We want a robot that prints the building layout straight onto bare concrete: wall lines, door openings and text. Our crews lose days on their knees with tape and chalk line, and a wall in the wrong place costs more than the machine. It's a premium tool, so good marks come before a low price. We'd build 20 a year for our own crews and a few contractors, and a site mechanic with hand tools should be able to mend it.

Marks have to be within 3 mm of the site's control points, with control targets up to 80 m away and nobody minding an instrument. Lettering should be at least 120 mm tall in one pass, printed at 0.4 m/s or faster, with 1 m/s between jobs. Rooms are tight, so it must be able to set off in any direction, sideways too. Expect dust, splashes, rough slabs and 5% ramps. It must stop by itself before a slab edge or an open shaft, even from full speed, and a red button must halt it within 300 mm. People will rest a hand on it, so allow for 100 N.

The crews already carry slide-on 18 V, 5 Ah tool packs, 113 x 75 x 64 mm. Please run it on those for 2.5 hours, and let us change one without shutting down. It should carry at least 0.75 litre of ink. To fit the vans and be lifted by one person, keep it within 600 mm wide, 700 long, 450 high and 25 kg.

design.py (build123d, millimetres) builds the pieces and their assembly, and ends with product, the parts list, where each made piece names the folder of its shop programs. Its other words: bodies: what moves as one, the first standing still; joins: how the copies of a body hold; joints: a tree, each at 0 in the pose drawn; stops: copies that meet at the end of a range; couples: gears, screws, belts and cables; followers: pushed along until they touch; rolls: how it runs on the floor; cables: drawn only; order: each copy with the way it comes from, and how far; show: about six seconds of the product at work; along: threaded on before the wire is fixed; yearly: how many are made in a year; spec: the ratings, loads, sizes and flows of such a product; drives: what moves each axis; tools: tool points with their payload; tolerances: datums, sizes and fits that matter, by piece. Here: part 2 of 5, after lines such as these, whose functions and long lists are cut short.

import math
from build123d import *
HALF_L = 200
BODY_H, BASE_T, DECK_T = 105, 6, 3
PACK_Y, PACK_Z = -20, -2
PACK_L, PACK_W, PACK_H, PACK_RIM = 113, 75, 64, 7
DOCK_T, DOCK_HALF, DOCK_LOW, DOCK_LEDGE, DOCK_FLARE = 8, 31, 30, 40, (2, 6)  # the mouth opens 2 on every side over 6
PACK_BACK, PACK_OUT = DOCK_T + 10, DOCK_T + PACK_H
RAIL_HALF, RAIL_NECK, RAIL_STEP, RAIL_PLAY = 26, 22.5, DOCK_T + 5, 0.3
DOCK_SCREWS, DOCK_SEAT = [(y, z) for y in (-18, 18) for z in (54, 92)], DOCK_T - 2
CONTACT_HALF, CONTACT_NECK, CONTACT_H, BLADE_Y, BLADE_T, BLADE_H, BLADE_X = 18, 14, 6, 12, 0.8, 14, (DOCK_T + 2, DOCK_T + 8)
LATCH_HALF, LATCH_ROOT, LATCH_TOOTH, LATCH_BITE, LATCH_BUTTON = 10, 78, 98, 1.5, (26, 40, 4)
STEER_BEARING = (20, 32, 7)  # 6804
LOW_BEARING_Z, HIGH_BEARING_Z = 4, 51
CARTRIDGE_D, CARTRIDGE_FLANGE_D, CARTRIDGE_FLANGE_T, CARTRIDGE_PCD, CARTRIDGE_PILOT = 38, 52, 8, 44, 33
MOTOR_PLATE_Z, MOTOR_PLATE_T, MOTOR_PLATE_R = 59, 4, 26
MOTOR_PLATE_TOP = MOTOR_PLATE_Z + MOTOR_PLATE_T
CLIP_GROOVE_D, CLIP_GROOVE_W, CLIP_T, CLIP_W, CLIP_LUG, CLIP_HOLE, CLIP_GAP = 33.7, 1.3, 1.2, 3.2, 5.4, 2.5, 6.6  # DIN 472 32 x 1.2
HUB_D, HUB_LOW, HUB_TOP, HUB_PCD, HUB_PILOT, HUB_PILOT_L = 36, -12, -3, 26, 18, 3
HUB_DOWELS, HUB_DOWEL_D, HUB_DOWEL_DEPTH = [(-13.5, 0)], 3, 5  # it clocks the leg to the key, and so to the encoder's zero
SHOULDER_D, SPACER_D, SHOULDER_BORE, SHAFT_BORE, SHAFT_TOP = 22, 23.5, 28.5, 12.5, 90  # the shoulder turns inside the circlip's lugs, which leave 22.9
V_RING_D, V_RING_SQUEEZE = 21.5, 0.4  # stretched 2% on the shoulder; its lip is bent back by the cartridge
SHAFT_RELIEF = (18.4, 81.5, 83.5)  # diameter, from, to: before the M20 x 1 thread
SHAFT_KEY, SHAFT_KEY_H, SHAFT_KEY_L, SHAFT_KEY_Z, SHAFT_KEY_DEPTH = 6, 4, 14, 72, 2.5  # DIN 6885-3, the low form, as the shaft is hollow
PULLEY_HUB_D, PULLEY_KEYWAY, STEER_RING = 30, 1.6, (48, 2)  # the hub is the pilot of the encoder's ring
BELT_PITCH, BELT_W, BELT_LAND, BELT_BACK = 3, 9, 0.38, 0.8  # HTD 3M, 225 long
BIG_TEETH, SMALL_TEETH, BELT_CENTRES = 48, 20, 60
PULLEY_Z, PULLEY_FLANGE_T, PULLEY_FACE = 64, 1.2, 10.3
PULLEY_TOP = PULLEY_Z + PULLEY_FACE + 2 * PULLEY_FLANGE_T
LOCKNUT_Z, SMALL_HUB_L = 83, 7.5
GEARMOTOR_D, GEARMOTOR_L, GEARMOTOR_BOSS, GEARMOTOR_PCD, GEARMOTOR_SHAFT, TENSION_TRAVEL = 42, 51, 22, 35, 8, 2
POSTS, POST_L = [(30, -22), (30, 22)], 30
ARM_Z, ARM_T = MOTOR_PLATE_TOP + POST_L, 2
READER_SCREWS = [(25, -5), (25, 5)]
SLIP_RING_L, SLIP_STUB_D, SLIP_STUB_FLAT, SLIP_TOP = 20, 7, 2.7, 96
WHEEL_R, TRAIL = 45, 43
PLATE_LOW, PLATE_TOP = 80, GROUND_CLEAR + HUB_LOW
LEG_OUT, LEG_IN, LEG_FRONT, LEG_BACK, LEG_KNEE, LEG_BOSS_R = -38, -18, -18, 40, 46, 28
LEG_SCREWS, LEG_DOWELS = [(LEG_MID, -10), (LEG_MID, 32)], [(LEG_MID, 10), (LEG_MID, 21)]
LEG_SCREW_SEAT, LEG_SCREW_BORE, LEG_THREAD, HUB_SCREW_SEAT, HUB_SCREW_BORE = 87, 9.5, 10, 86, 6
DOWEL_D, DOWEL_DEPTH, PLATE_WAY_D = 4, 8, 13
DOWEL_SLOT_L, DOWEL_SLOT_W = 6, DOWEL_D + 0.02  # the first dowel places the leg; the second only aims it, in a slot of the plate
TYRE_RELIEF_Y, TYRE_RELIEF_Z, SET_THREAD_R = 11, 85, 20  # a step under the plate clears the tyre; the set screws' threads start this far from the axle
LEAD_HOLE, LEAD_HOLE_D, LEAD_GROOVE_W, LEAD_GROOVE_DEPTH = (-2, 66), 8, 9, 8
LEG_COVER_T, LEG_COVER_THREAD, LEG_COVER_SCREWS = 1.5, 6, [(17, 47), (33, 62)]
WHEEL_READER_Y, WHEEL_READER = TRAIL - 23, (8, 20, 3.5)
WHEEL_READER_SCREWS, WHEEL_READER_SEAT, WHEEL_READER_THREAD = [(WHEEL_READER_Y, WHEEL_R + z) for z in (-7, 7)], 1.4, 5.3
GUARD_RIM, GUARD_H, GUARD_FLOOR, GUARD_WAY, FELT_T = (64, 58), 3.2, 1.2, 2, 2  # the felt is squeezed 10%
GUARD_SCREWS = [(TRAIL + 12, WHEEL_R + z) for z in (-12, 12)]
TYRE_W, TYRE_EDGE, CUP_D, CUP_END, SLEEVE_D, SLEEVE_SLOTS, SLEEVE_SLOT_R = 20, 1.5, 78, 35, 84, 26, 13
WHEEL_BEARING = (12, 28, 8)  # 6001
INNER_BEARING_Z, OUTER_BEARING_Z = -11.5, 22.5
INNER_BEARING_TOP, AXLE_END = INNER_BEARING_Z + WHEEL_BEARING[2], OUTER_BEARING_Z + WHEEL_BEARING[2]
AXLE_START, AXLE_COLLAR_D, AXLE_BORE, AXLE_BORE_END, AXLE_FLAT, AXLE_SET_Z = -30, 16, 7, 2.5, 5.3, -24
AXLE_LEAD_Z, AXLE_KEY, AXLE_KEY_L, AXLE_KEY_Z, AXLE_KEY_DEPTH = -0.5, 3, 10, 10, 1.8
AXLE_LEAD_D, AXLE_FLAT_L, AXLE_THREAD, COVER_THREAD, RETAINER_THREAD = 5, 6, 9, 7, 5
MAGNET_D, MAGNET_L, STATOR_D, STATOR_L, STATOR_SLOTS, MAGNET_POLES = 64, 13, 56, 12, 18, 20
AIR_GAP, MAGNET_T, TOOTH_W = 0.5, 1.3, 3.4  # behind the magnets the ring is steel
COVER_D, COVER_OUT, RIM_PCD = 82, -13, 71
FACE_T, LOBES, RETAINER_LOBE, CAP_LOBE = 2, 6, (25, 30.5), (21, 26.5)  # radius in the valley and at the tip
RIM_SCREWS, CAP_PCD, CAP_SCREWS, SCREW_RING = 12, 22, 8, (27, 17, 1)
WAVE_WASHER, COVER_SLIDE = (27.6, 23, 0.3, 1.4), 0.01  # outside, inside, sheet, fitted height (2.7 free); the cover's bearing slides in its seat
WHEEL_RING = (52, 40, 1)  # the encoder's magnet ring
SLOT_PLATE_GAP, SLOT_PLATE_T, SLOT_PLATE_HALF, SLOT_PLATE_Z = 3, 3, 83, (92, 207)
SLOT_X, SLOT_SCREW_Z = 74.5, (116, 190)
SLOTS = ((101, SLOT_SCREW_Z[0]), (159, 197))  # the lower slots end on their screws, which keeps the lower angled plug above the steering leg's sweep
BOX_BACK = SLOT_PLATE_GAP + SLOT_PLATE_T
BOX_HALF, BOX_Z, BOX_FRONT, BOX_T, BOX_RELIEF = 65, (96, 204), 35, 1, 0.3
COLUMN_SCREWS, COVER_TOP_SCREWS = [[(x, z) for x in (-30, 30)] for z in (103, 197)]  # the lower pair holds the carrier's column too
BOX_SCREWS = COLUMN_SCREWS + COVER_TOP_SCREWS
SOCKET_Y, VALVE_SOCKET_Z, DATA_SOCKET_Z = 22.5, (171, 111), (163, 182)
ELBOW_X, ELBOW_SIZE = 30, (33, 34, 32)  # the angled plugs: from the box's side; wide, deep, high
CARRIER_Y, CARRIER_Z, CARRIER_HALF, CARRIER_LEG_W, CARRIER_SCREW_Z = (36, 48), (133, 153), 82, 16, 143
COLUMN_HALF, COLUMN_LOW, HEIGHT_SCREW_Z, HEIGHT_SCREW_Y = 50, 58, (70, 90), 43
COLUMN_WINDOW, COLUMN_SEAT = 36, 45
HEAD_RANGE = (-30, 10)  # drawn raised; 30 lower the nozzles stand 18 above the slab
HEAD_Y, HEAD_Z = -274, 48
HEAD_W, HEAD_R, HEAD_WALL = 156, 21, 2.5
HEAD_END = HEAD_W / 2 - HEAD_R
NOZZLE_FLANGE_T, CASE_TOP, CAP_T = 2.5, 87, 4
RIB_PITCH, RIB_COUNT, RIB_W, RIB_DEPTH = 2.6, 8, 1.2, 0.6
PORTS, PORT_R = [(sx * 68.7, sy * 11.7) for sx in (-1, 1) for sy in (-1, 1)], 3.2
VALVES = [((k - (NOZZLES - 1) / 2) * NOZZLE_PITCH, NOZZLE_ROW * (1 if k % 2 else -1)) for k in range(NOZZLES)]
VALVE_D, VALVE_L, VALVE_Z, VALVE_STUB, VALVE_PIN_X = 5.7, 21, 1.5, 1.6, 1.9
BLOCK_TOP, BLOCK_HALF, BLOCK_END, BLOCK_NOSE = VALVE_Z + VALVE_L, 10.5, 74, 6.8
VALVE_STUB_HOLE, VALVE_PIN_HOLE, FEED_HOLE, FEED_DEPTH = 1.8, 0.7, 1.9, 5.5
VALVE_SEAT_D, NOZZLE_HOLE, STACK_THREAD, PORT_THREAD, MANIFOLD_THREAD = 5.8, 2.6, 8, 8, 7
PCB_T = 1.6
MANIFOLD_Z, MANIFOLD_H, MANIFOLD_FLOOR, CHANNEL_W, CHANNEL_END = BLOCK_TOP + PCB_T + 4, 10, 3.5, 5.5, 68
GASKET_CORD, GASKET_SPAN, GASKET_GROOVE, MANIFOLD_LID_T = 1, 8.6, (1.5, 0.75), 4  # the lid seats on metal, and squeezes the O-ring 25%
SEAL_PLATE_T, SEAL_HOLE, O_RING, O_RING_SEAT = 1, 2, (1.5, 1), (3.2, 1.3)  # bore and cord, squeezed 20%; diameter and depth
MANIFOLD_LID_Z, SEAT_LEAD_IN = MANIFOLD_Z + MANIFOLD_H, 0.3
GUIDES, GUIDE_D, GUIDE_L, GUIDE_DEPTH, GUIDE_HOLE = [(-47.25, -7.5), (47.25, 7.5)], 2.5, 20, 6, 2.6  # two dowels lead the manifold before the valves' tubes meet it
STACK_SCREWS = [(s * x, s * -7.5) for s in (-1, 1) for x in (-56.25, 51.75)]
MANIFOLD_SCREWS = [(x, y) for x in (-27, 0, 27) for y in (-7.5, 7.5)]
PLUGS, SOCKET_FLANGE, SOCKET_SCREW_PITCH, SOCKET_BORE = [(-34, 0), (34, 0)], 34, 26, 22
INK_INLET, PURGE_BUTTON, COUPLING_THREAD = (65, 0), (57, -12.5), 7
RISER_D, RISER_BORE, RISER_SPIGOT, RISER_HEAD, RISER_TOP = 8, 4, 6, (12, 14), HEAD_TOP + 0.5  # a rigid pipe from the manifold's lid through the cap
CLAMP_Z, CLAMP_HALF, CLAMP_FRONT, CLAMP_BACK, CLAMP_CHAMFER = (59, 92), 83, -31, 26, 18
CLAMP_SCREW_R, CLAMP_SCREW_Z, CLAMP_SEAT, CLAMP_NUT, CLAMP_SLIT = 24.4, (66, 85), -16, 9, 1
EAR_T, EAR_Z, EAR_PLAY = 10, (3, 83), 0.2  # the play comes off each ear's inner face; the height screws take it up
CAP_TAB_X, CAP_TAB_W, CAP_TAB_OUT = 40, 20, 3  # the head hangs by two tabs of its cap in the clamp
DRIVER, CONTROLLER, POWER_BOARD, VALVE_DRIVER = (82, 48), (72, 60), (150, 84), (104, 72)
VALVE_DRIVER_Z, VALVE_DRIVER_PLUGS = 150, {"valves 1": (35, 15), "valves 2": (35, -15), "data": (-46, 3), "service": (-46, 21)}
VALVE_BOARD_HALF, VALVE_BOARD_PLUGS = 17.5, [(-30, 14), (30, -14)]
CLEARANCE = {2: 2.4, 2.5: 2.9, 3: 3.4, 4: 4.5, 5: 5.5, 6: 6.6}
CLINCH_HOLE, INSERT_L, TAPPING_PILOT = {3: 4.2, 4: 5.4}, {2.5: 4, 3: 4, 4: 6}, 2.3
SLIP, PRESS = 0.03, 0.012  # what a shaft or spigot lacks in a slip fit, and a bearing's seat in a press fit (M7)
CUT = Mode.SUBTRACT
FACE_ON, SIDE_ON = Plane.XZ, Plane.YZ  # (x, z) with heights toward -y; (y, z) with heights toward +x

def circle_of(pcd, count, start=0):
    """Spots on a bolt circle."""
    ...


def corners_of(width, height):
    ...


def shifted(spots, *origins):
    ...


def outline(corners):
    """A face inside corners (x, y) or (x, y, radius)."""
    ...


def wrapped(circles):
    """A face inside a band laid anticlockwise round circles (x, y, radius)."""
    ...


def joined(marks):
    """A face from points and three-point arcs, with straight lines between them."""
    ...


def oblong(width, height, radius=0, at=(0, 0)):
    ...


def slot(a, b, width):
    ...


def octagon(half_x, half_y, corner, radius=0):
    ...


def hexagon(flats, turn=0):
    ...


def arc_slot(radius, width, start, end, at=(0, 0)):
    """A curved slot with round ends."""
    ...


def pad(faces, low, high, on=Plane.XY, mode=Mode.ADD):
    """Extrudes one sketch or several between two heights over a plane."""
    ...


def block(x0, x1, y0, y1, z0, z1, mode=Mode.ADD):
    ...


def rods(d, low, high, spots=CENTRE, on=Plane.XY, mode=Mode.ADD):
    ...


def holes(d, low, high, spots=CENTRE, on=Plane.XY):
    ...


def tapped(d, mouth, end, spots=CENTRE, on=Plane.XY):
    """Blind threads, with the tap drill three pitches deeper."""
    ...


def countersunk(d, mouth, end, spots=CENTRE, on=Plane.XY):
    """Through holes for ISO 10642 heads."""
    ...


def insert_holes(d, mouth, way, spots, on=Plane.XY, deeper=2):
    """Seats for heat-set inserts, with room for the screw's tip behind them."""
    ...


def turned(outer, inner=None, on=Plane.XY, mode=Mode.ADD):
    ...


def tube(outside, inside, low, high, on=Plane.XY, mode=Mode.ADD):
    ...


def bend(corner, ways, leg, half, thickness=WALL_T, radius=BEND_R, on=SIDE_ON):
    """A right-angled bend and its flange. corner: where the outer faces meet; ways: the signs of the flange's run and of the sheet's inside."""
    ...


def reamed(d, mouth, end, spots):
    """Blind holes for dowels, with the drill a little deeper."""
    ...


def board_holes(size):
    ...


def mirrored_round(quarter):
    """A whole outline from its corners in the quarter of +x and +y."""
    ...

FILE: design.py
def make_panel_switch(thread, collar, rise, depth):
    """The fixed part of a button: collar on z = 0, thread and contacts below."""
    with BuildPart() as body:
        turned([(thread - 2, -depth), (thread - 2, -10), (thread, -10), (thread, 0), (collar, 0), (collar, rise, 0.5)])
        holes(thread / 2, 0, rise)
    return body.part


def make_button_head(stem, across, low, high, notches=0):
    with BuildPart() as head:
        turned([(stem, 0), (stem, low), (across - 2, low), (across, (low + high) / 2), (across, high, min(1.5, (high - low) / 3))])
        if notches:
            holes(4, low, high, circle_of(across + 2.4, notches))
    return head.part


def make_antenna():
    with BuildPart() as antenna:
        turned([(6.35, -10), (6.35, 0), (15, 0), (14, 40), (9, 52, 1.5)])
    return antenna.part


# ================================================================ packs
def rail_section(play):
    """The pack's T-shaped slide, grown by play."""
    near, step, lip, neck = DOCK_T + 0.3 - play, RAIL_STEP + play, RAIL_HALF + play, RAIL_NECK + play
    return outline([(near, -lip), (step, -lip), (step, -neck), (PACK_BACK, -neck), (PACK_BACK, neck), (step, neck), (step, lip), (near, lip)])


def make_battery_dock():
    top, (flare, flare_l) = BODY_H - PACK_Z, DOCK_FLARE
    with BuildPart() as dock:
        pad(oblong(2 * DOCK_HALF, top - DOCK_LOW, 1, (0, (top + DOCK_LOW) / 2)), 0, PACK_BACK - RAIL_PLAY, SIDE_ON)
        pad(rail_section(RAIL_PLAY), DOCK_LEDGE, top, mode=CUT)
        loft([Pos(0, 0, top - flare_l) * rail_section(RAIL_PLAY), Pos(0, 0, top) * rail_section(RAIL_PLAY + flare)], ruled=True, mode=CUT)
        block(0, DOCK_T, -CONTACT_NECK - RAIL_PLAY / 2, CONTACT_NECK + RAIL_PLAY / 2, DOCK_LEDGE, DOCK_LEDGE + CONTACT_H + RAIL_PLAY, CUT)  # window for the contact block
        block(DOCK_T - 3, DOCK_T, -LATCH_HALF - 1, LATCH_HALF + 1, LATCH_TOOTH - 7, LATCH_TOOTH + 0.2, CUT)  # notch for the latch
        countersunk(3, DOCK_SEAT, 0, DOCK_SCREWS, SIDE_ON)
        holes(7.2, DOCK_SEAT, DOCK_T, DOCK_SCREWS, SIDE_ON)
    return dock.part


def blade_outline():
    """A contact blade, with its tab toward the inside of the body."""
    low, tip, (near, far) = DOCK_LEDGE + 1, DOCK_LEDGE + CONTACT_H + BLADE_H, BLADE_X
    return outline([(-8, low), (far, low), (far, tip, 1), (near, tip, 1), (near, low + 4), (-8, low + 4)])


def make_contact_block():
    top = DOCK_LEDGE + CONTACT_H
    with BuildPart() as contacts:
        block(DOCK_T, PACK_BACK - 1, -CONTACT_HALF, CONTACT_HALF, DOCK_LEDGE, top)
        block(-4, DOCK_T, -CONTACT_NECK, CONTACT_NECK, DOCK_LEDGE, top)
        for y in (-BLADE_Y, BLADE_Y):
            pad(blade_outline(), y - BLADE_T / 2, y + BLADE_T / 2, FACE_ON, CUT)
    return contacts.part


def make_contact_blade():
    with BuildPart() as blade:
        pad(blade_outline(), -BLADE_T / 2, BLADE_T / 2, FACE_ON)
    return blade.part


def make_battery_pack():
    top, seam, middle = DOCK_LEDGE + CONTACT_H, PACK_OUT - PACK_RIM, (PACK_BACK + PACK_OUT - PACK_RIM) / 2 + 2
    reach, wide, thick = LATCH_BUTTON
    with BuildPart() as pack:
        block(PACK_BACK, PACK_OUT, -PACK_W / 2, PACK_W / 2, 0, PACK_L)
        fillet([e for e in pack.edges() if e.center().X > PACK_BACK + 1], 6)
        pad(oblong(PACK_W + 2, PACK_L + 2, 0, (0, PACK_L / 2)) - oblong(PACK_W - 1.6, PACK_L - 1.6, 5.2, (0, PACK_L / 2)), seam - 0.8, seam, SIDE_ON, CUT)  # seam of the base
        pad(rail_section(0), DOCK_LEDGE, PACK_L - 6)
        block(0, PACK_BACK - 0.7, -CONTACT_HALF - 0.3, CONTACT_HALF + 0.3, DOCK_LEDGE, top + 0.3, CUT)
        pad([oblong(BLADE_X[1] - BLADE_X[0] + 0.4, BLADE_T, 0, (sum(BLADE_X) / 2, s * BLADE_Y)) for s in (-1, 1)], top, top + BLADE_H + 1, mode=CUT)
        block(0, DOCK_T + 1.8, -LATCH_HALF, LATCH_HALF, LATCH_ROOT - 5, PACK_L, CUT)
        block(0, PACK_BACK - 1.5, -LATCH_HALF - 0.3, LATCH_HALF + 0.3, LATCH_ROOT, PACK_L, CUT)
        block(0, DOCK_T + reach + 4, -wide / 2 - 0.5, wide / 2 + 0.5, PACK_L - thick + 0.5, PACK_L, CUT)  # the button lies nearly flush
        for s in (-1, 1):  # label field and grip ribs on both sides
            pad([oblong(42, 72, 3, (middle, 43)), *[oblong(42, 1.4, 0, (middle, 84 + 3 * k)) for k in range(7)]], s * (PACK_W / 2 - 0.7), s * PACK_W / 2, FACE_ON, CUT)
    return pack.part


def make_battery_latch():
    face, top, (reach, wide, thick) = DOCK_T + 0.3, PACK_L + 1, LATCH_BUTTON
    with BuildPart() as latch:
        pad(outline([(face, LATCH_ROOT - 5), (face + 1.5, LATCH_ROOT - 5), (face + 1.5, top - 1), (face, top - 1),
                     (face, LATCH_TOOTH), (DOCK_T - LATCH_BITE, LATCH_TOOTH), (face, LATCH_TOOTH - 5)]), -LATCH_HALF, LATCH_HALF, FACE_ON)
        pad(outline([(face, top - thick), (DOCK_T + reach, top - thick), (DOCK_T + reach - 4, top, 2), (face, top, 1)]), -wide / 2, wide / 2, FACE_ON)
    return latch.part


# ================================================================ steering
BORE, SEAT, BEARING_W = STEER_BEARING
CARTRIDGE_OUT = [(CARTRIDGE_D, 0, 0.5), (CARTRIDGE_D, BASE_T), (CARTRIDGE_FLANGE_D, BASE_T, 0.3), (CARTRIDGE_FLANGE_D, BASE_T + CARTRIDGE_FLANGE_T, 0.3),
                 (CARTRIDGE_D, BASE_T + CARTRIDGE_FLANGE_T), (CARTRIDGE_D, MOTOR_PLATE_Z - CARTRIDGE_FLANGE_T), (CARTRIDGE_FLANGE_D, MOTOR_PLATE_Z - CARTRIDGE_FLANGE_T, 0.3),
                 (CARTRIDGE_FLANGE_D, MOTOR_PLATE_Z, 0.3), (CARTRIDGE_PILOT, MOTOR_PLATE_Z), (CARTRIDGE_PILOT, MOTOR_PLATE_TOP, 0.5)]
CARTRIDGE_IN = [(SEAT, 0, 0.5), (SEAT, LOW_BEARING_Z - CLIP_GROOVE_W), (CLIP_GROOVE_D, LOW_BEARING_Z - CLIP_GROOVE_W), (CLIP_GROOVE_D, LOW_BEARING_Z), (SEAT, LOW_BEARING_Z),
                (SEAT, HIGH_BEARING_Z + BEARING_W), (SHOULDER_BORE, HIGH_BEARING_Z + BEARING_W), (SHOULDER_BORE, MOTOR_PLATE_TOP)]
SHAFT_OUT = [(HUB_PILOT - SLIP, HUB_LOW - HUB_PILOT_L, 0.5), (HUB_PILOT - SLIP, HUB_LOW), (HUB_D, HUB_LOW, 0.3), (HUB_D, HUB_TOP, 0.3), (SHOULDER_D, HUB_TOP), (SHOULDER_D, LOW_BEARING_Z),
             (BORE, LOW_BEARING_Z), (BORE, SHAFT_RELIEF[1]), SHAFT_RELIEF[:2], SHAFT_RELIEF[::2], (BORE, SHAFT_RELIEF[2]), (BORE, SHAFT_TOP, 0.7)]
SHAFT_IN = [(SHAFT_BORE, HUB_LOW - HUB_PILOT_L, 0.8), (SHAFT_BORE, SHAFT_TOP, 0.5)]
SPACER_OUT = [(SPACER_D, LOW_BEARING_Z + BEARING_W), (SPACER_D, HIGH_BEARING_Z)]
SPACER_IN = [(BORE + 0.2, LOW_BEARING_Z + BEARING_W, 0.3), (BORE + 0.2, HIGH_BEARING_Z, 0.3)]
COLLAR_OUT = [(SPACER_D, HIGH_BEARING_Z + BEARING_W), (SPACER_D, PULLEY_Z)]
COLLAR_IN = [(BORE + 0.2, HIGH_BEARING_Z + BEARING_W, 0.3), (BORE + 0.2, PULLEY_Z, 0.3)]
SLEEVE_OUT = [(SEAT - 0.1, LOW_BEARING_Z + BEARING_W, 0.3), (SEAT - 0.1, HIGH_BEARING_Z, 0.3)]
SLEEVE_IN = [(SHOULDER_BORE, LOW_BEARING_Z + BEARING_W), (SHOULDER_BORE, HIGH_BEARING_Z)]
CARTRIDGE_SCREWS, HUB_SCREWS = circle_of(CARTRIDGE_PCD, 4), circle_of(HUB_PCD, 4, 45)
GEARMOTOR_SCREWS = circle_of(GEARMOTOR_PCD, 4)  # clear of the belt, so that a key reaches them to tension it


def make_bearing_cartridge():
    with BuildPart() as cartridge:
        turned(CARTRIDGE_OUT, CARTRIDGE_IN)
        holes(3, 0, MOTOR_PLATE_Z, CARTRIDGE_SCREWS)
    return cartridge.part


def make_steering_shaft():
    with BuildPart() as shaft:
        turned(SHAFT_OUT, SHAFT_IN)
        holes(3, HUB_LOW, HUB_TOP, HUB_SCREWS)
        reamed(HUB_DOWEL_D, HUB_LOW, HUB_LOW + HUB_DOWEL_DEPTH + 0.5, HUB_DOWELS)
        reach = (SHAFT_KEY_L - SHAFT_KEY) / 2
        pad(slot((0, SHAFT_KEY_Z - reach), (0, SHAFT_KEY_Z + reach), SHAFT_KEY), BORE / 2 - SHAFT_KEY_DEPTH, BORE, SIDE_ON, CUT)
    return shaft.part


def make_bearing_spacer():
    with BuildPart() as spacer:
        turned(SPACER_OUT, SPACER_IN)
    return spacer.part


def make_outer_spacer():
    with BuildPart() as spacer:
        turned(SLEEVE_OUT, SLEEVE_IN)
    return spacer.part


def make_pulley_spacer():
    with BuildPart() as spacer:
        turned(COLLAR_OUT, COLLAR_IN)
    return spacer.part


def make_circlip():
    outer = CLIP_GROOVE_D / 2
    reach, across = outer - CLIP_LUG + CLIP_HOLE, CLIP_GAP / 2 + CLIP_HOLE  # a plier hole from the middle of the ring, and of the gap
    turn = math.asin(across / reach)
    with BuildPart() as clip:
        with BuildSketch(Plane.XY.offset(LOW_BEARING_Z - CLIP_T)):
            Circle(outer + CLIP_W)
            with Locations((0, -0.2 * CLIP_W)):
                Circle(outer - 0.8 * CLIP_W, mode=CUT)  # the ring thins toward its lugs
            with Locations(Rot(0, 0, math.degrees(turn)) * Pos(-CLIP_GAP / 4, -outer)):
                Rectangle(2 * CLIP_HOLE + CLIP_GAP / 2, 2 * CLIP_LUG)
            mirror(about=Plane.YZ)
            Circle(outer, mode=Mode.INTERSECT)
            Rectangle(CLIP_GAP, 2 * outer, align=(Align.CENTER, Align.MAX), mode=CUT)
            with Locations(*[(s * across, -reach * math.cos(turn)) for s in (-1, 1)]):
                Circle(CLIP_HOLE / 2, mode=CUT)
        extrude(amount=CLIP_T)
    return clip.part


def make_v_ring():
    with BuildPart() as seal:
        revolve(Plane.XZ * outline([(V_RING_D / 2, HUB_TOP), (14.5, HUB_TOP), (18, 0), (17.5, V_RING_SQUEEZE), (14.5, -1.8), (14.5, -0.5), (V_RING_D / 2, -0.5)]), Axis.Z)
    return seal.part


def make_motor_plate():
    with BuildPart() as plate:
        pad(slot((0, 0), (BELT_CENTRES, 0), 2 * MOTOR_PLATE_R), 0, MOTOR_PLATE_T)
        holes(CARTRIDGE_PILOT + 0.3, 0, MOTOR_PLATE_T)
        countersunk(3, MOTOR_PLATE_T, 0, CARTRIDGE_SCREWS)
        seats = [((0, 0), GEARMOTOR_BOSS + 0.4), *[(spot, 4) for spot in GEARMOTOR_SCREWS]]  # slots, to tension the belt
        pad([slot((BELT_CENTRES + x - TENSION_TRAVEL / 2, y), (BELT_CENTRES + x + TENSION_TRAVEL / 2, y), w) for (x, y), w in seats], 0, MOTOR_PLATE_T, mode=CUT)
        holes(3, 0, MOTOR_PLATE_T, POSTS)
    return plate.part


def make_gearmotor_case():
    """Its face on z = 0: a planetary gearhead, and a flat brushless motor behind it."""
    with BuildPart() as case:
        turned([(GEARMOTOR_D - 2, -GEARMOTOR_L, 1), (GEARMOTOR_D - 2, -36), (GEARMOTOR_D - 6, -36), (GEARMOTOR_D - 6, -33), (GEARMOTOR_D, -33), (GEARMOTOR_D, 0, 0.5), (GEARMOTOR_BOSS, 0), (GEARMOTOR_BOSS, 2, 0.3)])
        block(15, 25, -8, 8, -41, -36)  # socket
        holes(GEARMOTOR_SHAFT + 0.1, -10, 2)
        holes(3, -7, 0, GEARMOTOR_SCREWS)
    return case.part


def make_gearmotor_shaft():
    with BuildPart() as shaft:
        turned([(GEARMOTOR_SHAFT, -10), (GEARMOTOR_SHAFT, 25, 0.5)])
        block(GEARMOTOR_SHAFT / 2 - 1, GEARMOTOR_SHAFT, -4, 4, 10, 25, CUT)
    return shaft.part


def pitch_radius(teeth):
    return teeth * BELT_PITCH / math.tau


def pulley(teeth):
    """Teeth and flanges of an HTD 3M pulley."""
    tip, low = pitch_radius(teeth) - BELT_LAND, PULLEY_Z + PULLEY_FLANGE_T
    rods(2 * tip, low, low + PULLEY_FACE)
    holes(1.9, low, low + PULLEY_FACE, circle_of(2 * tip - 0.66, teeth))
    rods(2 * tip + 4.6, PULLEY_Z, low)
    rods(2 * tip + 4.6, low + PULLEY_FACE, PULLEY_TOP)


def make_steering_pulley():
    with BuildPart() as wheel:
        pulley(BIG_TEETH)
        turned([(PULLEY_HUB_D - SLIP, PULLEY_TOP), (PULLEY_HUB_D - SLIP, LOCKNUT_Z, 0.5)])
        holes(BORE, 0, LOCKNUT_Z)
        block(0, BORE / 2 + PULLEY_KEYWAY, -SHAFT_KEY / 2, SHAFT_KEY / 2, 0, LOCKNUT_Z, CUT)
    return wheel.part


def make_motor_pulley():
    with BuildPart() as wheel:
        pulley(SMALL_TEETH)
        rods(16, PULLEY_TOP, PULLEY_TOP + SMALL_HUB_L)
        holes(GEARMOTOR_SHAFT, 0, PULLEY_TOP + SMALL_HUB_L)
        holes(3, 0, 8, [(0, PULLEY_TOP + SMALL_HUB_L / 2)], SIDE_ON)
    return wheel.part


def make_timing_belt():
    """Drawn without its teeth."""
    low = PULLEY_Z + PULLEY_FLANGE_T + (PULLEY_FACE - BELT_W) / 2
    loop = lambda more: wrapped([(0, 0, pitch_radius(BIG_TEETH) + more), (BELT_CENTRES, 0, pitch_radius(SMALL_TEETH) + more)])
    with BuildPart() as belt:
        pad(loop(BELT_BACK), low, low + BELT_W)
        pad(loop(-BELT_LAND), low, low + BELT_W, mode=CUT)
    return belt.part


def make_steering_reader():
    with BuildPart() as reader:
        pad(oblong(12, 16, 1.5, (23, 0)), PULLEY_TOP + 2.6, ARM_Z)
        holes(2.5, ARM_Z - 6, ARM_Z, READER_SCREWS)
    return reader.part


def slip_stub(play):
    half = math.sqrt((SLIP_STUB_D / 2 + play) ** 2 - (SLIP_STUB_FLAT + play) ** 2)
    return joined([[Vector(SLIP_STUB_FLAT + play, half), Vector(-SLIP_STUB_D / 2 - play, 0), Vector(SLIP_STUB_FLAT + play, -half)]])


def make_slip_ring_arm():
    with BuildPart() as arm:
        pad(wrapped([(0, 0, 8), *[(x, y, 4) for x, y in POSTS]]), 0, ARM_T)
        pad(slip_stub(0.1), 0, ARM_T, mode=CUT)
        holes(CLEARANCE[3], 0, ARM_T, POSTS)
        holes(CLEARANCE[2.5], 0, ARM_T, READER_SCREWS)
    return arm.part


def make_slip_ring_rotor():
    with BuildPart() as rotor:
        turned([(SHAFT_BORE - 0.1, SHAFT_TOP - SLIP_RING_L, 0.5), (SHAFT_BORE - 0.1, SHAFT_TOP), (17, SHAFT_TOP), (17, SHAFT_TOP + 1.5)])
        holes(SLIP_STUB_D + 0.1, SHAFT_TOP - 14, SHAFT_TOP + 1.5)
    return rotor.part


def make_slip_ring_stator():
    with BuildPart() as stator:
        rods(SLIP_STUB_D, SHAFT_TOP - 14, ARM_Z - 1)
        pad(slip_stub(0), ARM_Z - 1, SLIP_TOP)
    return stator.part


# ================================================================ leg
def steering_plate_outline():
    r = HUB_D / 2
    return outline([(LEG_OUT, LEG_FRONT, 2), (r, -r, r), (r, r, r), (LEG_IN, r, 8), (LEG_IN, LEG_BACK, 2), (LEG_OUT, LEG_BACK, 2)])


def tyre_relief():
    return outline([(x, y, 5) for x, y in ((LEG_IN - 1, TYRE_RELIEF_Y), (HUB_D / 2 + 6, TYRE_RELIEF_Y), (HUB_D / 2 + 6, LEG_BACK + 6), (LEG_IN - 1, LEG_BACK + 6))])


def dowel_slot():
    (x, y), reach = LEG_DOWELS[1], (DOWEL_SLOT_L - DOWEL_SLOT_W) / 2
    return slot((x, y - reach), (x, y + reach), DOWEL_SLOT_W)


def make_steering_plate():
    with BuildPart() as plate:
        pad(steering_plate_outline(), PLATE_LOW, PLATE_TOP)
        pad(tyre_relief(), PLATE_LOW, TYRE_RELIEF_Z, mode=CUT)
        turned([(PLATE_WAY_D + 2, PLATE_LOW), (PLATE_WAY_D, PLATE_LOW + 1), (PLATE_WAY_D, PLATE_TOP - HUB_PILOT_L - 0.5), (HUB_PILOT, PLATE_TOP - HUB_PILOT_L - 0.5), (HUB_PILOT, PLATE_TOP)], mode=CUT)
        holes(CLEARANCE[3], PLATE_LOW, PLATE_TOP, HUB_SCREWS)
        holes(HUB_SCREW_BORE, PLATE_LOW, HUB_SCREW_SEAT, HUB_SCREWS)
        holes(CLEARANCE[5], PLATE_LOW, PLATE_TOP, LEG_SCREWS)
        holes(LEG_SCREW_BORE, LEG_SCREW_SEAT, PLATE_TOP, LEG_SCREWS)
        reamed(DOWEL_D, PLATE_LOW, PLATE_LOW + DOWEL_DEPTH + 0.5, LEG_DOWELS[:1])  # hole and slot are blind, so that the dowels are shut in
        pad(dowel_slot(), PLATE_LOW, PLATE_LOW + DOWEL_DEPTH + 0.5, mode=CUT)
        reamed(HUB_DOWEL_D, PLATE_TOP, PLATE_TOP - HUB_DOWEL_DEPTH, HUB_DOWELS)
    return plate.part


def leg_outline():
    return wrapped([(LEG_FRONT, PLATE_LOW, 0), (LEG_FRONT + 2, LEG_KNEE + 2, 2), (TRAIL, WHEEL_R, LEG_BOSS_R), (LEG_BACK, PLATE_LOW, 0)])


WHEEL_PLUG_ENDS = [tuple(a + part * (b - a) for a, b in zip(LEAD_HOLE, (TRAIL, WHEEL_R))) for part in (0.3, 0.7)]


def lead_groove():
    return slot(LEAD_HOLE, (TRAIL, WHEEL_R), LEAD_GROOVE_W)


SET_SCREW_WAYS = [(WHEEL_R, [(AXLE_SET_Z, TRAIL)], Plane.XY), (-TRAIL, [(AXLE_SET_Z, WHEEL_R)], FACE_ON)]  # from below and from behind, to the axle's two flats


def make_leg():
    axle = [(TRAIL, WHEEL_R)]
    with BuildPart() as leg:
        pad(leg_outline(), LEG_OUT, LEG_IN, SIDE_ON)
        holes(WHEEL_BEARING[0], LEG_OUT, LEG_IN, axle, SIDE_ON)
        holes(LEAD_HOLE_D, LEG_OUT, LEG_IN, [LEAD_HOLE], SIDE_ON)
        pad(lead_groove(), LEG_OUT, LEG_OUT + LEAD_GROOVE_DEPTH, SIDE_ON, CUT)
        tapped(3, LEG_OUT, LEG_OUT + LEG_COVER_THREAD, LEG_COVER_SCREWS, SIDE_ON)
        tapped(2, LEG_IN, LEG_IN - WHEEL_READER_THREAD, WHEEL_READER_SCREWS + GUARD_SCREWS, SIDE_ON)
        tapped(5, PLATE_LOW, PLATE_LOW - LEG_THREAD, LEG_SCREWS)
        reamed(DOWEL_D, PLATE_LOW, PLATE_LOW - DOWEL_DEPTH, LEG_DOWELS)
        for middle, spots, plane in SET_SCREW_WAYS:
            holes(5, middle - SET_THREAD_R, middle, spots, plane)
            holes(CLEARANCE[5], middle - LEG_BOSS_R, middle - SET_THREAD_R, spots, plane)
    return leg.part


def make_leg_cover():
    with BuildPart() as cover:
        pad(wrapped([(*LEAD_HOLE, 8), (*LEG_COVER_SCREWS[0], 5), (TRAIL, WHEEL_R, 10), (*LEG_COVER_SCREWS[1], 5)]), 0, LEG_COVER_T)
        holes(CLEARANCE[3], 0, LEG_COVER_T, LEG_COVER_SCREWS)
    return cover.part


def make_wheel_plug():
    """Both halves, mated; it lies in the leg's groove."""
    (y0, z0), (y1, z1) = WHEEL_PLUG_ENDS
    with BuildPart() as plug:
        pad(Pos((y0 + y1) / 2, (z0 + z1) / 2) * Rot(0, 0, math.degrees(math.atan2(z1 - z0, y1 - y0))) * oblong(math.dist(*WHEEL_PLUG_ENDS), LEAD_GROOVE_W - 0.4, 0.5),
            LEG_OUT + 0.2, LEG_OUT + LEAD_GROOVE_DEPTH, SIDE_ON)
    return plug.part


def make_wheel_reader():
    with BuildPart() as reader:
        pad(oblong(*WHEEL_READER[:2], 2, (WHEEL_READER_Y, WHEEL_R)), LEG_IN, LEG_IN + WHEEL_READER[2], SIDE_ON)
        holes(CLEARANCE[2], LEG_IN, LEG_IN + 4, WHEEL_READER_SCREWS, SIDE_ON)
        holes(4.2, LEG_IN + WHEEL_READER_SEAT, LEG_IN + 4, WHEEL_READER_SCREWS, SIDE_ON)
    return reader.part


def make_encoder_guard():
    """A cup on the leg round the magnet ring and its reader; a felt ring on its rim runs on the wheel cover."""
    axle, floor = [(TRAIL, WHEEL_R)], LEG_IN + GUARD_FLOOR
    with BuildPart() as guard:
        rods(GUARD_RIM[0], LEG_IN, LEG_IN + GUARD_H, axle, SIDE_ON)
        holes(GUARD_RIM[1], floor, LEG_IN + GUARD_H, axle, SIDE_ON)
        holes(AXLE_COLLAR_D + 0.4, LEG_IN, floor, axle, SIDE_ON)
        holes(CLEARANCE[2], LEG_IN, floor, GUARD_SCREWS, SIDE_ON)
        pad(oblong(WHEEL_READER[0] + 0.6, WHEEL_READER[1] + 0.6, 2.3, (WHEEL_READER_Y, WHEEL_R)), LEG_IN, floor, SIDE_ON, CUT)
        block(LEG_IN, LEG_IN + GUARD_WAY, WHEEL_READER_Y - GUARD_WAY / 2, WHEEL_READER_Y + GUARD_WAY / 2, WHEEL_R, PLATE_LOW, CUT)  # the reader's lead fills this way
    return guard.part


# ================================================================ wheel
AXLE_D, WHEEL_SEAT, COVER_SEAT = WHEEL_BEARING[0], WHEEL_BEARING[1] - PRESS, WHEEL_BEARING[1] + COVER_SLIDE  # the cup's bearing locates the wheel; the cover's floats on a wave washer
WAVE_WASHER_Z = INNER_BEARING_Z - WAVE_WASHER[3]
AXLE_OUT = [(AXLE_D - SLIP, AXLE_START, 0.5), (AXLE_D - SLIP, LEG_IN), (AXLE_COLLAR_D, LEG_IN, 0.3), (AXLE_COLLAR_D, INNER_BEARING_Z, 0.3), (AXLE_D, INNER_BEARING_Z), (AXLE_D, AXLE_END - 0.2, 0.5)]
CUP_OUT = [(CUP_D, -TYRE_W / 2, 0.5), (CUP_D, CUP_END, 0.5)]
CUP_IN = [(MAGNET_D, -TYRE_W / 2, 0.5), (MAGNET_D, MAGNET_L), (MAGNET_D - 5, MAGNET_L), (MAGNET_D - 5, OUTER_BEARING_Z), (WHEEL_SEAT, OUTER_BEARING_Z, 0.5), (WHEEL_SEAT, AXLE_END),
          (25.5, AXLE_END), (25.5, AXLE_END + 0.8), (17, AXLE_END + 0.8), (17, CUP_END)]

COVER_BOSS = COVER_OUT - WHEEL_RING[2]
COVER_PROFILE_OUT = [(WHEEL_RING[1] - 0.1, COVER_BOSS, 0.3), (WHEEL_RING[1] - 0.1, COVER_OUT), (COVER_D, COVER_OUT, 0.3), (COVER_D, -TYRE_W / 2), (MAGNET_D - SLIP, -TYRE_W / 2), (MAGNET_D - SLIP, INNER_BEARING_TOP, 0.5)]
COVER_PROFILE_IN = [(AXLE_COLLAR_D + 3, COVER_BOSS), (AXLE_COLLAR_D + 3, WAVE_WASHER_Z), (COVER_SEAT, WAVE_WASHER_Z), (COVER_SEAT, INNER_BEARING_TOP, 0.5)]
COVER_SCREWS, RETAINER_SCREWS, HUB_CAP_SCREWS = circle_of(RIM_PCD, 4, 45), circle_of(RIM_PCD, RIM_SCREWS), circle_of(CAP_PCD, CAP_SCREWS)


def make_axle():
    """+y is up and +x points away from the steering axis."""
    reach = (AXLE_KEY_L - AXLE_KEY) / 2
    with BuildPart() as axle:
        turned(AXLE_OUT)
        holes(AXLE_BORE, AXLE_START, AXLE_BORE_END)
        tapped(5, AXLE_OUT[-1][1], AXLE_OUT[-1][1] - AXLE_THREAD)
        block(AXLE_FLAT, AXLE_D, -AXLE_D, AXLE_D, AXLE_SET_Z - AXLE_FLAT_L / 2, AXLE_SET_Z + AXLE_FLAT_L / 2, CUT)
        block(-AXLE_D, AXLE_D, -AXLE_D, -AXLE_FLAT, AXLE_SET_Z - AXLE_FLAT_L / 2, AXLE_SET_Z + AXLE_FLAT_L / 2, CUT)
        holes(AXLE_LEAD_D, 0, AXLE_D, [(0, AXLE_LEAD_Z)], SIDE_ON)  # the phase leads leave here
        pad(slot((0, AXLE_KEY_Z - reach), (0, AXLE_KEY_Z + reach), AXLE_KEY), AXLE_D / 2 - AXLE_KEY_DEPTH, AXLE_D, SIDE_ON, CUT)
    return axle.part


def make_stator_core():
    low, r, half = (MAGNET_L - STATOR_L) / 2, STATOR_D / 2, TOOTH_W / 2
    tooth = [(16, -half), (r - 2, -half), (r - 1.4, -3.7), (r - 0.3, -3.8), (r, 0), (r - 0.3, 3.8), (r - 1.4, 3.7), (r - 2, half), (16, half)]
    with BuildPart() as core:
        pad(outline([tuple(Vector(x, y).rotate(Axis.Z, 360 * k / STATOR_SLOTS))[:2] for k in range(STATOR_SLOTS) for x, y in tooth]), low, low + STATOR_L)
        rods(17, INNER_BEARING_TOP, OUTER_BEARING_Z)  # its hub is the spacer between the bearings
        holes(AXLE_D, INNER_BEARING_TOP, OUTER_BEARING_Z)
        block(0, AXLE_D / 2 + AXLE_KEY - AXLE_KEY_DEPTH + 0.1, -AXLE_KEY / 2, AXLE_KEY / 2, INNER_BEARING_TOP, OUTER_BEARING_Z, CUT)
        block(0, 16, -2.5, 2.5, INNER_BEARING_TOP, 2, CUT)
    return core.part


def make_stator_winding():
    low = (MAGNET_L - STATOR_L) / 2
    with BuildPart() as coils:
        for k in range(STATOR_SLOTS):
            tooth = SIDE_ON.rotated((0, 0, 360 * k / STATOR_SLOTS))
            pad(oblong(6, STATOR_L + 5, 2.5, (0, MAGNET_L / 2)) - oblong(TOOTH_W, STATOR_L, 0, (0, MAGNET_L / 2)), 17.5, STATOR_D / 2 - 2.2, tooth)
        tube(40, 36, low - 3, low - 1.5)  # the phases' connecting ring
    return coils.part


def make_magnet_ring():
    with BuildPart() as ring:
        tube(MAGNET_D - 0.05, STATOR_D + 2 * AIR_GAP, 0, MAGNET_L)
        with Locations(*[Rot(0, 0, 360 * k / MAGNET_POLES) * Pos(STATOR_D / 2 + AIR_GAP, 0, MAGNET_L / 2) for k in range(MAGNET_POLES)]):
            Box(2 * MAGNET_T, 1, MAGNET_L, mode=CUT)
    return ring.part


def make_rotor_cup():
    with BuildPart() as cup:
        turned(CUP_OUT, CUP_IN)
        tapped(3, -TYRE_W / 2, COVER_THREAD - TYRE_W / 2, COVER_SCREWS)
        tapped(2.5, CUP_END, CUP_END - RETAINER_THREAD, RETAINER_SCREWS)
        holes(2, AXLE_END, CUP_END, HUB_CAP_SCREWS)
    return cup.part


def make_wheel_cover():
    with BuildPart() as cover:
        turned(COVER_PROFILE_OUT, COVER_PROFILE_IN)
        countersunk(3, COVER_OUT, -TYRE_W / 2, COVER_SCREWS)
    return cover.part


def make_wave_washer():
    outside, inside, sheet, high = WAVE_WASHER
    wave = lambda d: Edge.make_spline([(x, y, (high - sheet) / 2 * (1 + math.cos(3 * math.atan2(y, x)))) for x, y in circle_of(d, 36)], periodic=True)
    with BuildPart() as washer:
        extrude(Face.make_surface_from_curves(wave(inside), wave(outside)), amount=sheet, dir=(0, 0, 1))
    return washer.part


def make_tyre():
    with BuildPart() as tyre:
        tube(2 * WHEEL_R, CUP_D + 0.05, -TYRE_W / 2, TYRE_W / 2)
        fillet([e for e in tyre.edges().filter_by(GeomType.CIRCLE) if e.radius > WHEEL_R - 1], TYRE_EDGE)
    return tyre.part


def make_motor_sleeve():
    """It guards the cup, which shows through its curved slots: long ones, and broken ones between them."""
    head, tail, dash = [arc_slot(SLEEVE_SLOT_R, *size, (-4.5, 0)) for size in ((4, 79, 113), (2.4, 104, 161), (2.4, 125, 149))]
    marks = [[head, tail, Pos(-7, -2) * dash], [head, dash]]
    with BuildPart() as sleeve:
        tube(SLEEVE_D, CUP_D + 0.3, TYRE_W / 2, CUP_END)
        planes = [Plane(origin=(0, 0, CUP_END + 0.5), x_dir=(0, 0, 1), z_dir=(*spot, 0)) for spot in circle_of(2, SLEEVE_SLOTS)]
        add([Solid.extrude(plane.offset(CUP_D / 2 - 2) * (Pos(0, -9) * mark), plane.z_dir * 6) for k, plane in enumerate(planes) for mark in marks[k % 2]], mode=CUT)
    return sleeve.part


def lobed(radii, tip, foot):
    """Six lobes; tip and foot: half of their width there, in degrees."""
    valley, crest = radii
    corners = [(valley, -foot, 1.2), (crest, -tip, 1.2), (crest, tip, 1.2), (valley, foot, 1.2)]
    return outline([(r * math.cos(a), r * math.sin(a), f) for k in range(LOBES) for r, turn, f in corners for a in [math.radians(360 * (k + 0.5) / LOBES + turn)]])


def make_sleeve_retainer():
    with BuildPart() as ring:
        rods(SLEEVE_D, 0, FACE_T)
        pad(lobed(RETAINER_LOBE, 15, 22), 0, FACE_T, mode=CUT)
        countersunk(2.5, FACE_T, 0, RETAINER_SCREWS)
    return ring.part


def make_hub_cap():
    with BuildPart() as cap:
        pad(lobed(CAP_LOBE, 10, 16), 0, FACE_T)
        holes(CLEARANCE[2], 0, FACE_T, HUB_CAP_SCREWS)
    return cap.part


def make_screw_ring():
    with BuildPart() as ring:
        tube(*SCREW_RING[:2], 0, SCREW_RING[2])
        holes(CLEARANCE[2], 0, SCREW_RING[2], HUB_CAP_SCREWS)
    return ring.part


# ================================================================ driver box (x across, y up, z forward from the front wall)
VALVE_DRIVER_SCREWS = shifted(board_holes(VALVE_DRIVER), (0, VALVE_DRIVER_Z))
CARRIER_SCREWS = [(s * SLOT_X, CARRIER_SCREW_Z) for s in (-1, 1)]
HEIGHT_SCREWS = [(z, HEIGHT_SCREW_Y) for z in HEIGHT_SCREW_Z]


def make_slotted_plate():
    low, high = SLOT_PLATE_Z
    with BuildPart() as plate:
        pad(Pos(0, (low + high) / 2) * octagon(SLOT_PLATE_HALF, (high - low) / 2, 7, 1.5), SLOT_PLATE_GAP, BOX_BACK)
        pad([slot((s * SLOT_X, a), (s * SLOT_X, b), CLEARANCE[4]) for s in (-1, 1) for a, b in SLOTS], SLOT_PLATE_GAP, BOX_BACK, mode=CUT)
        holes(3, SLOT_PLATE_GAP, BOX_BACK, BOX_SCREWS)
        holes(CLINCH_HOLE[3], SLOT_PLATE_GAP, BOX_BACK, VALVE_DRIVER_SCREWS)
        holes(CLINCH_HOLE[4], SLOT_PLATE_GAP, BOX_BACK, CARRIER_SCREWS)
    return plate.part


def make_driver_box():
    (low, high), edge, depth = BOX_Z, 2 * BOX_T, BOX_FRONT - BOX_BACK
    inset, top = edge + BOX_RELIEF, Plane(origin=(0, 0, 0), x_dir=(0, 0, 1), z_dir=(1, 0, 0))
    with BuildPart() as cover:
        block(edge - BOX_HALF, BOX_HALF - edge, low + edge, high - edge, BOX_FRONT - BOX_T, BOX_FRONT)
        for s, y in ((1, low), (-1, high)):
            bend((BOX_FRONT, -y), (-1, -s), depth, (inset - BOX_HALF, BOX_HALF - inset), BOX_T, BOX_T, top)
            bend((BOX_FRONT, s * BOX_HALF), (-1, -s), depth, (low + inset, high - inset), BOX_T, BOX_T, Plane.ZX)
        holes(CLEARANCE[3], BOX_FRONT - BOX_T, BOX_FRONT, BOX_SCREWS)
        holes(16.2, 0, BOX_HALF, [(z, SOCKET_Y) for z in VALVE_SOCKET_Z], SIDE_ON)
        holes(12.2, -BOX_HALF, 0, [(z, SOCKET_Y) for z in DATA_SOCKET_Z], SIDE_ON)
    return cover.part


def make_box_socket():
    with BuildPart() as socket:
        turned([(16, -7), (16, 0), (22, 0), (22, 14), (26, 14), (26, 24, 0.5)])
        holes(20, 17, 24)
    return socket.part


def make_coupling_ring():
    """Its M26 x 1 thread takes the socket; a knurled band stands round it."""
    low, high = 0, 16
    with BuildPart() as ring:
        turned([(31, low, 0.5), (31, high - 8), (32.6, high - 8, 0.3), (32.6, high - 2, 0.3), (31, high - 2), (31, high, 0.5)], [(26, low), (26, high)])
        holes(0.9, high - 8, high - 2, circle_of(32.9, 36))
    return ring.part


def make_elbow_plug():
    """Along z from the box's side; its gland points along x."""
    wide, deep, high = ELBOW_SIZE
    gland = [(0, ELBOW_X + wide / 2)]
    with BuildPart() as plug:
        block(-deep / 2, deep / 2, -high / 2, high / 2, ELBOW_X, ELBOW_X + wide)
        fillet(plug.edges(), 1)
        pad(oblong(high + 1, wide + 1, 0, gland[0]) - oblong(high - 1, wide - 1, 1, gland[0]), deep / 2 - 4, deep / 2 - 3.5, SIDE_ON, CUT)  # seam of the lid
        rods(26, 24, ELBOW_X)
        rods(19.8, 17, 24)
        pad(Pos(*gland[0]) * hexagon(21), deep / 2, deep / 2 + 4, SIDE_ON)
        turned([(19, deep / 2 + 4), (19, deep / 2 + 11), (14, deep / 2 + 15)], on=SIDE_ON.shift_origin((0, *gland[0])))
        holes(10, deep / 2 + 9, deep / 2 + 15, gland, SIDE_ON)
    return plug.part


def make_data_socket():
    with BuildPart() as socket:
        turned([(12, -7), (12, 0), (15, 0), (15, 3), (12, 3), (12, 12, 0.5)])
        holes(8, 6, 12)
    return socket.part


def make_data_plug():
    with BuildPart() as plug:
        turned([(15, 5, 0.5), (15, 16), (19, 16, 1.5), (19, 26, 1.5), (10, 26), (8, 44)])
        holes(12, 5, 12)
    return plug.part


def make_socket_cap():
    with BuildPart() as cap:
        turned([(15, 5, 0.5), (15, 14, 1)])
        holes(12, 5, 12)
    return cap.part


def make_head_carrier():
    (back, front), (low, high) = CARRIER_Y, CARRIER_Z
    inner, lift = CARRIER_HALF - CARRIER_LEG_W, HEAD_Z + EAR_Z[1] + HEAD_RANGE[1] + 0.5
    with BuildPart() as carrier:
        pad(outline([(-CARRIER_HALF, BOX_BACK), (-inner, BOX_BACK), (-inner, back), (inner, back), (inner, BOX_BACK), (CARRIER_HALF, BOX_BACK),
                     (CARRIER_HALF, front, 2), (-CARRIER_HALF, front, 2)]), -high, -low, FACE_ON)
        block(-COLUMN_HALF - EAR_T - 0.5, COLUMN_HALF + EAR_T + 0.5, low, lift, back, front, CUT)  # room for the clamp's ears
        pad(oblong(2 * COLUMN_HALF, high - COLUMN_LOW, 2, (0, (high + COLUMN_LOW) / 2)), back, front)
        pad(oblong(COLUMN_WINDOW, 62, 6, (0, COLUMN_LOW + 44)), back, front, mode=CUT)
        rods(12, BOX_FRONT, back, COLUMN_SCREWS)
        holes(CLEARANCE[3], BOX_FRONT, front, COLUMN_SCREWS)
        holes(6.5, COLUMN_SEAT, front, COLUMN_SCREWS)
        holes(CLEARANCE[4], BOX_BACK, front, CARRIER_SCREWS)
        holes(8, BOX_BACK + 30, front, CARRIER_SCREWS)
        for s in (-1, 1):
            insert_holes(4, s * COLUMN_HALF, -s, HEIGHT_SCREWS, SIDE_ON)
    return carrier.part


# ================================================================ print head
def stadium(radius):
    return slot((-HEAD_END, 0), (HEAD_END, 0), 2 * radius)


def cap_tabs(play):
    return [oblong(CAP_TAB_W + 2 * play, 2 * (CAP_TAB_OUT + play), 1 + play, (s * CAP_TAB_X, HEAD_R)) for s in (-1, 1)]


def clamp_screw_plane(s):
    """z runs along a clamp screw toward its nut, from the slit; y is up."""
    out = math.sqrt(0.5)
    return Plane(origin=(s * (HEAD_END + CLAMP_SCREW_R * out), -CLAMP_SCREW_R * out, 0), x_dir=(-out, s * out, 0), z_dir=(s * out, out, 0))


def clamp_ring(front):
    """The clamp's ring round the head, parted at two slits across its cut corners."""
    reach, shift = 40, CLAMP_SLIT / math.sqrt(2) * (-1 if front else 1)
    pad(outline([(-CLAMP_HALF, CLAMP_BACK, 2), (-CLAMP_HALF, CLAMP_FRONT + CLAMP_CHAMFER), (CLAMP_CHAMFER - CLAMP_HALF, CLAMP_FRONT), (CLAMP_HALF - CLAMP_CHAMFER, CLAMP_FRONT),
                 (CLAMP_HALF, CLAMP_FRONT + CLAMP_CHAMFER), (CLAMP_HALF, CLAMP_BACK, 2)]), *CLAMP_Z)
    pad(stadium(HEAD_R), *CLAMP_Z, mode=CUT)
    pad(outline([(-HEAD_END, shift), (-HEAD_END - reach, shift - reach), (HEAD_END + reach, shift - reach), (HEAD_END, shift)]), *CLAMP_Z, mode=Mode.INTERSECT if front else CUT)
    for s in (-1, 1):
        spots = [(0, z) for z in CLAMP_SCREW_Z]
        holes(CLEARANCE[3], -25, 25, spots, clamp_screw_plane(s))
        if front:  # seats for the heads
            pad([slot((0, z), (-s * 8, z), 6) for z in CLAMP_SCREW_Z], -30, CLAMP_SEAT, clamp_screw_plane(s), CUT)
        else:  # traps for the nuts
            pad([oblong(15, 5.8, 0, (-s * 4, z)) for z in CLAMP_SCREW_Z], CLAMP_NUT, 30, clamp_screw_plane(s), CUT)


def make_head_clamp():
    ear_back, screw_y = -HEAD_Y - HALF_L - CARRIER_Y[0], -HEAD_Y - HALF_L - HEIGHT_SCREW_Y
    play = (CLEARANCE[4] - 4) / 2
    low, high = HEIGHT_SCREW_Z[0] - HEAD_Z - HEAD_RANGE[1] + play, HEIGHT_SCREW_Z[1] - HEAD_Z - HEAD_RANGE[0] - play
    with BuildPart() as clamp:
        clamp_ring(False)
        block(-COLUMN_HALF - EAR_T, COLUMN_HALF + EAR_T, HEAD_R + 1, CLAMP_BACK, EAR_Z[0], CLAMP_Z[0])
        for s in (-1, 1):  # the ears embrace the carrier's column; their slots end the travel
            block(s * (COLUMN_HALF + EAR_PLAY), s * (COLUMN_HALF + EAR_T), CLAMP_BACK, ear_back, *EAR_Z)
        pad(slot((screw_y, low), (screw_y, high), CLEARANCE[4]), -CLAMP_HALF, CLAMP_HALF, SIDE_ON, CUT)
        pad(cap_tabs(0.4), CASE_TOP, CLAMP_Z[1], mode=CUT)
    return clamp.part


def make_clamp_bar():
    with BuildPart() as bar:
        clamp_ring(True)
    return bar.part


def head_profile():
    """An extrusion with three bands of fine ribs on each face and four screw ports."""
    grooves = []
    for middle in (-HEAD_END, 0, HEAD_END):
        for k in range(RIB_COUNT):
            run = middle + RIB_PITCH * (k - (RIB_COUNT - 1) / 2)
            x = max(-HEAD_END, min(HEAD_END, run))
            grooves += [Rot(0, 0, turn) * Pos(x, 0) * Rot(0, 0, math.degrees((run - x) / HEAD_R)) * oblong(RIB_W, 2 * RIB_DEPTH, 0, (0, -HEAD_R)) for turn in (0, 180)]
    with BuildSketch() as profile:
        add(stadium(HEAD_R))
        add(stadium(HEAD_R - HEAD_WALL), mode=CUT)
        with Locations(*PORTS):
            Circle(PORT_R)
        fillet([v for v in profile.vertices() if min(abs(math.dist((v.X, v.Y), port) - PORT_R) for port in PORTS) < 1e-4 and abs(math.hypot(abs(v.X) - HEAD_END, v.Y) - HEAD_R + HEAD_WALL) < 1e-4], 0.8)
        add(grooves, mode=CUT)
    return profile.face()


def make_head_case():
    profile = head_profile()
    with BuildPart() as case:
        pad(profile, NOZZLE_FLANGE_T, CASE_TOP)
        tapped(3, NOZZLE_FLANGE_T, NOZZLE_FLANGE_T + PORT_THREAD, PORTS)
        tapped(3, CASE_TOP, CASE_TOP - PORT_THREAD, PORTS)
    return case.part


def block_outline():
    return mirrored_round([(BLOCK_END, BLOCK_NOSE, 4), (64, BLOCK_NOSE, 6), (60, BLOCK_HALF, 2)])


def make_nozzle_block():
    with BuildPart() as body:
        pad(stadium(HEAD_R), 0, NOZZLE_FLANGE_T)
        pad(block_outline(), NOZZLE_FLANGE_T, BLOCK_TOP)
        holes(VALVE_SEAT_D, VALVE_Z, BLOCK_TOP, VALVES)
        holes(NOZZLE_HOLE, 0, VALVE_Z, VALVES)
        tapped(2.5, BLOCK_TOP, BLOCK_TOP - STACK_THREAD, STACK_SCREWS)
        reamed(GUIDE_D, BLOCK_TOP, BLOCK_TOP - GUIDE_DEPTH, GUIDES)
        countersunk(3, 0, NOZZLE_FLANGE_T, PORTS)
    return body.part


def make_ink_valve():
    """The ruby orifice is in its nose; inlet tube and two pins stand on top."""
    with BuildPart() as valve:
        turned([(2.4, -1.2), (2.4, 0), (VALVE_D, 0), (VALVE_D, VALVE_L), (VALVE_STUB, VALVE_L), (VALVE_STUB, MANIFOLD_Z + MANIFOLD_FLOOR - VALVE_Z, SEAT_LEAD_IN)])
        rods(0.5, VALVE_L, VALVE_L + PCB_T + 1, [(-VALVE_PIN_X, 0), (VALVE_PIN_X, 0)])
    return valve.part


def make_valve_board():
    with BuildPart() as board:
        pad(mirrored_round([(BLOCK_END, BLOCK_NOSE, 4), (63, BLOCK_NOSE, 1), (63, VALVE_BOARD_HALF, 4)]), 0, PCB_T)
        holes(VALVE_STUB_HOLE, 0, PCB_T, VALVES)
        holes(VALVE_PIN_HOLE, 0, PCB_T, shifted([(-VALVE_PIN_X, 0), (VALVE_PIN_X, 0)], *VALVES))
        holes(2.7, 0, PCB_T, STACK_SCREWS + GUIDES)
    return board.part


def ink_channel(width=CHANNEL_W):
    return slot((-CHANNEL_END, 0), (CHANNEL_END, 0), width)


def make_ink_manifold():
    with BuildPart() as manifold:
        pad(block_outline(), 0, MANIFOLD_H)
        pad(ink_channel(), MANIFOLD_FLOOR, MANIFOLD_H, mode=CUT)
        pad(ink_channel(GASKET_SPAN + GASKET_GROOVE[0]) - ink_channel(GASKET_SPAN - GASKET_GROOVE[0]), MANIFOLD_H - GASKET_GROOVE[1], MANIFOLD_H, mode=CUT)
        holes(FEED_HOLE, 0, FEED_DEPTH, VALVES)
        holes(GUIDE_HOLE, 0, MANIFOLD_H, GUIDES)
        holes(CLEARANCE[2.5], 0, MANIFOLD_H, STACK_SCREWS)
        holes(O_RING_SEAT[0], 0, O_RING_SEAT[1], VALVES)
        for d, spots in ((O_RING_SEAT[0], VALVES), (GUIDE_HOLE, GUIDES)):
            with Locations(*[(x, y, SEAT_LEAD_IN / 2) for x, y in spots]):
                Cone(d / 2 + SEAT_LEAD_IN, d / 2, SEAT_LEAD_IN, mode=CUT)
        tapped(2.5, MANIFOLD_H, MANIFOLD_H - MANIFOLD_THREAD, MANIFOLD_SCREWS)
    return manifold.part


def make_seal_plate():
    """It keeps the valves' O-rings in their seats."""
    with BuildPart() as plate:
        pad(block_outline(), 0, SEAL_PLATE_T)
        holes(SEAL_HOLE, 0, SEAL_PLATE_T, VALVES)
        holes(CLEARANCE[2.5], 0, SEAL_PLATE_T, STACK_SCREWS + GUIDES)
    return plate.part


def make_manifold_gasket():
    """An O-ring, as it lies in its groove."""
    path = ink_channel(GASKET_SPAN).outer_wire()
    with BuildPart() as gasket:
        with BuildSketch(Plane(origin=path @ 0, z_dir=path % 0)):
            Circle(GASKET_CORD / 2)
        sweep(path=path)
    return gasket.part


def make_manifold_lid():
    with BuildPart() as lid:
        pad(block_outline(), 0, MANIFOLD_LID_T)
        holes(CLEARANCE[2.5], 0, MANIFOLD_LID_T, STACK_SCREWS + MANIFOLD_SCREWS)
        holes(RISER_SPIGOT, 0, MANIFOLD_LID_T, [INK_INLET])
    return lid.part


RISER_FOOT, RISER_NECK, RISER_THREAD = MANIFOLD_LID_Z + MANIFOLD_LID_T, RISER_TOP - RISER_HEAD[1], COUPLING_THREAD + 2
RISER_OUT = [(RISER_SPIGOT - 0.1, MANIFOLD_LID_Z, 0.3), (RISER_SPIGOT - 0.1, RISER_FOOT), (RISER_D, RISER_FOOT), (RISER_D, RISER_NECK - 2), (RISER_HEAD[0], RISER_NECK), (RISER_HEAD[0], RISER_TOP, 0.4)]


def make_ink_riser():
    """Silver-brazed into the manifold's lid. The cap goes on over it, and the coupling screws into it from outside."""
    with BuildPart() as riser:
        turned(RISER_OUT)
        holes(RISER_BORE, MANIFOLD_LID_Z, RISER_TOP)
        tapped(8, RISER_TOP, RISER_TOP - RISER_THREAD)
    return riser.part


def make_hose_clamp():
    """Drawn pinched shut, behind the barb."""
    with BuildPart() as clamp:
        rods(6.8, 1, 5)
        block(0, 5.2, -1.2, 1.2, 1, 5)
        holes(5.8, 1, 5)
    return clamp.part


SOCKET_SCREW_SPOTS = shifted(corners_of(SOCKET_SCREW_PITCH, SOCKET_SCREW_PITCH), *PLUGS)
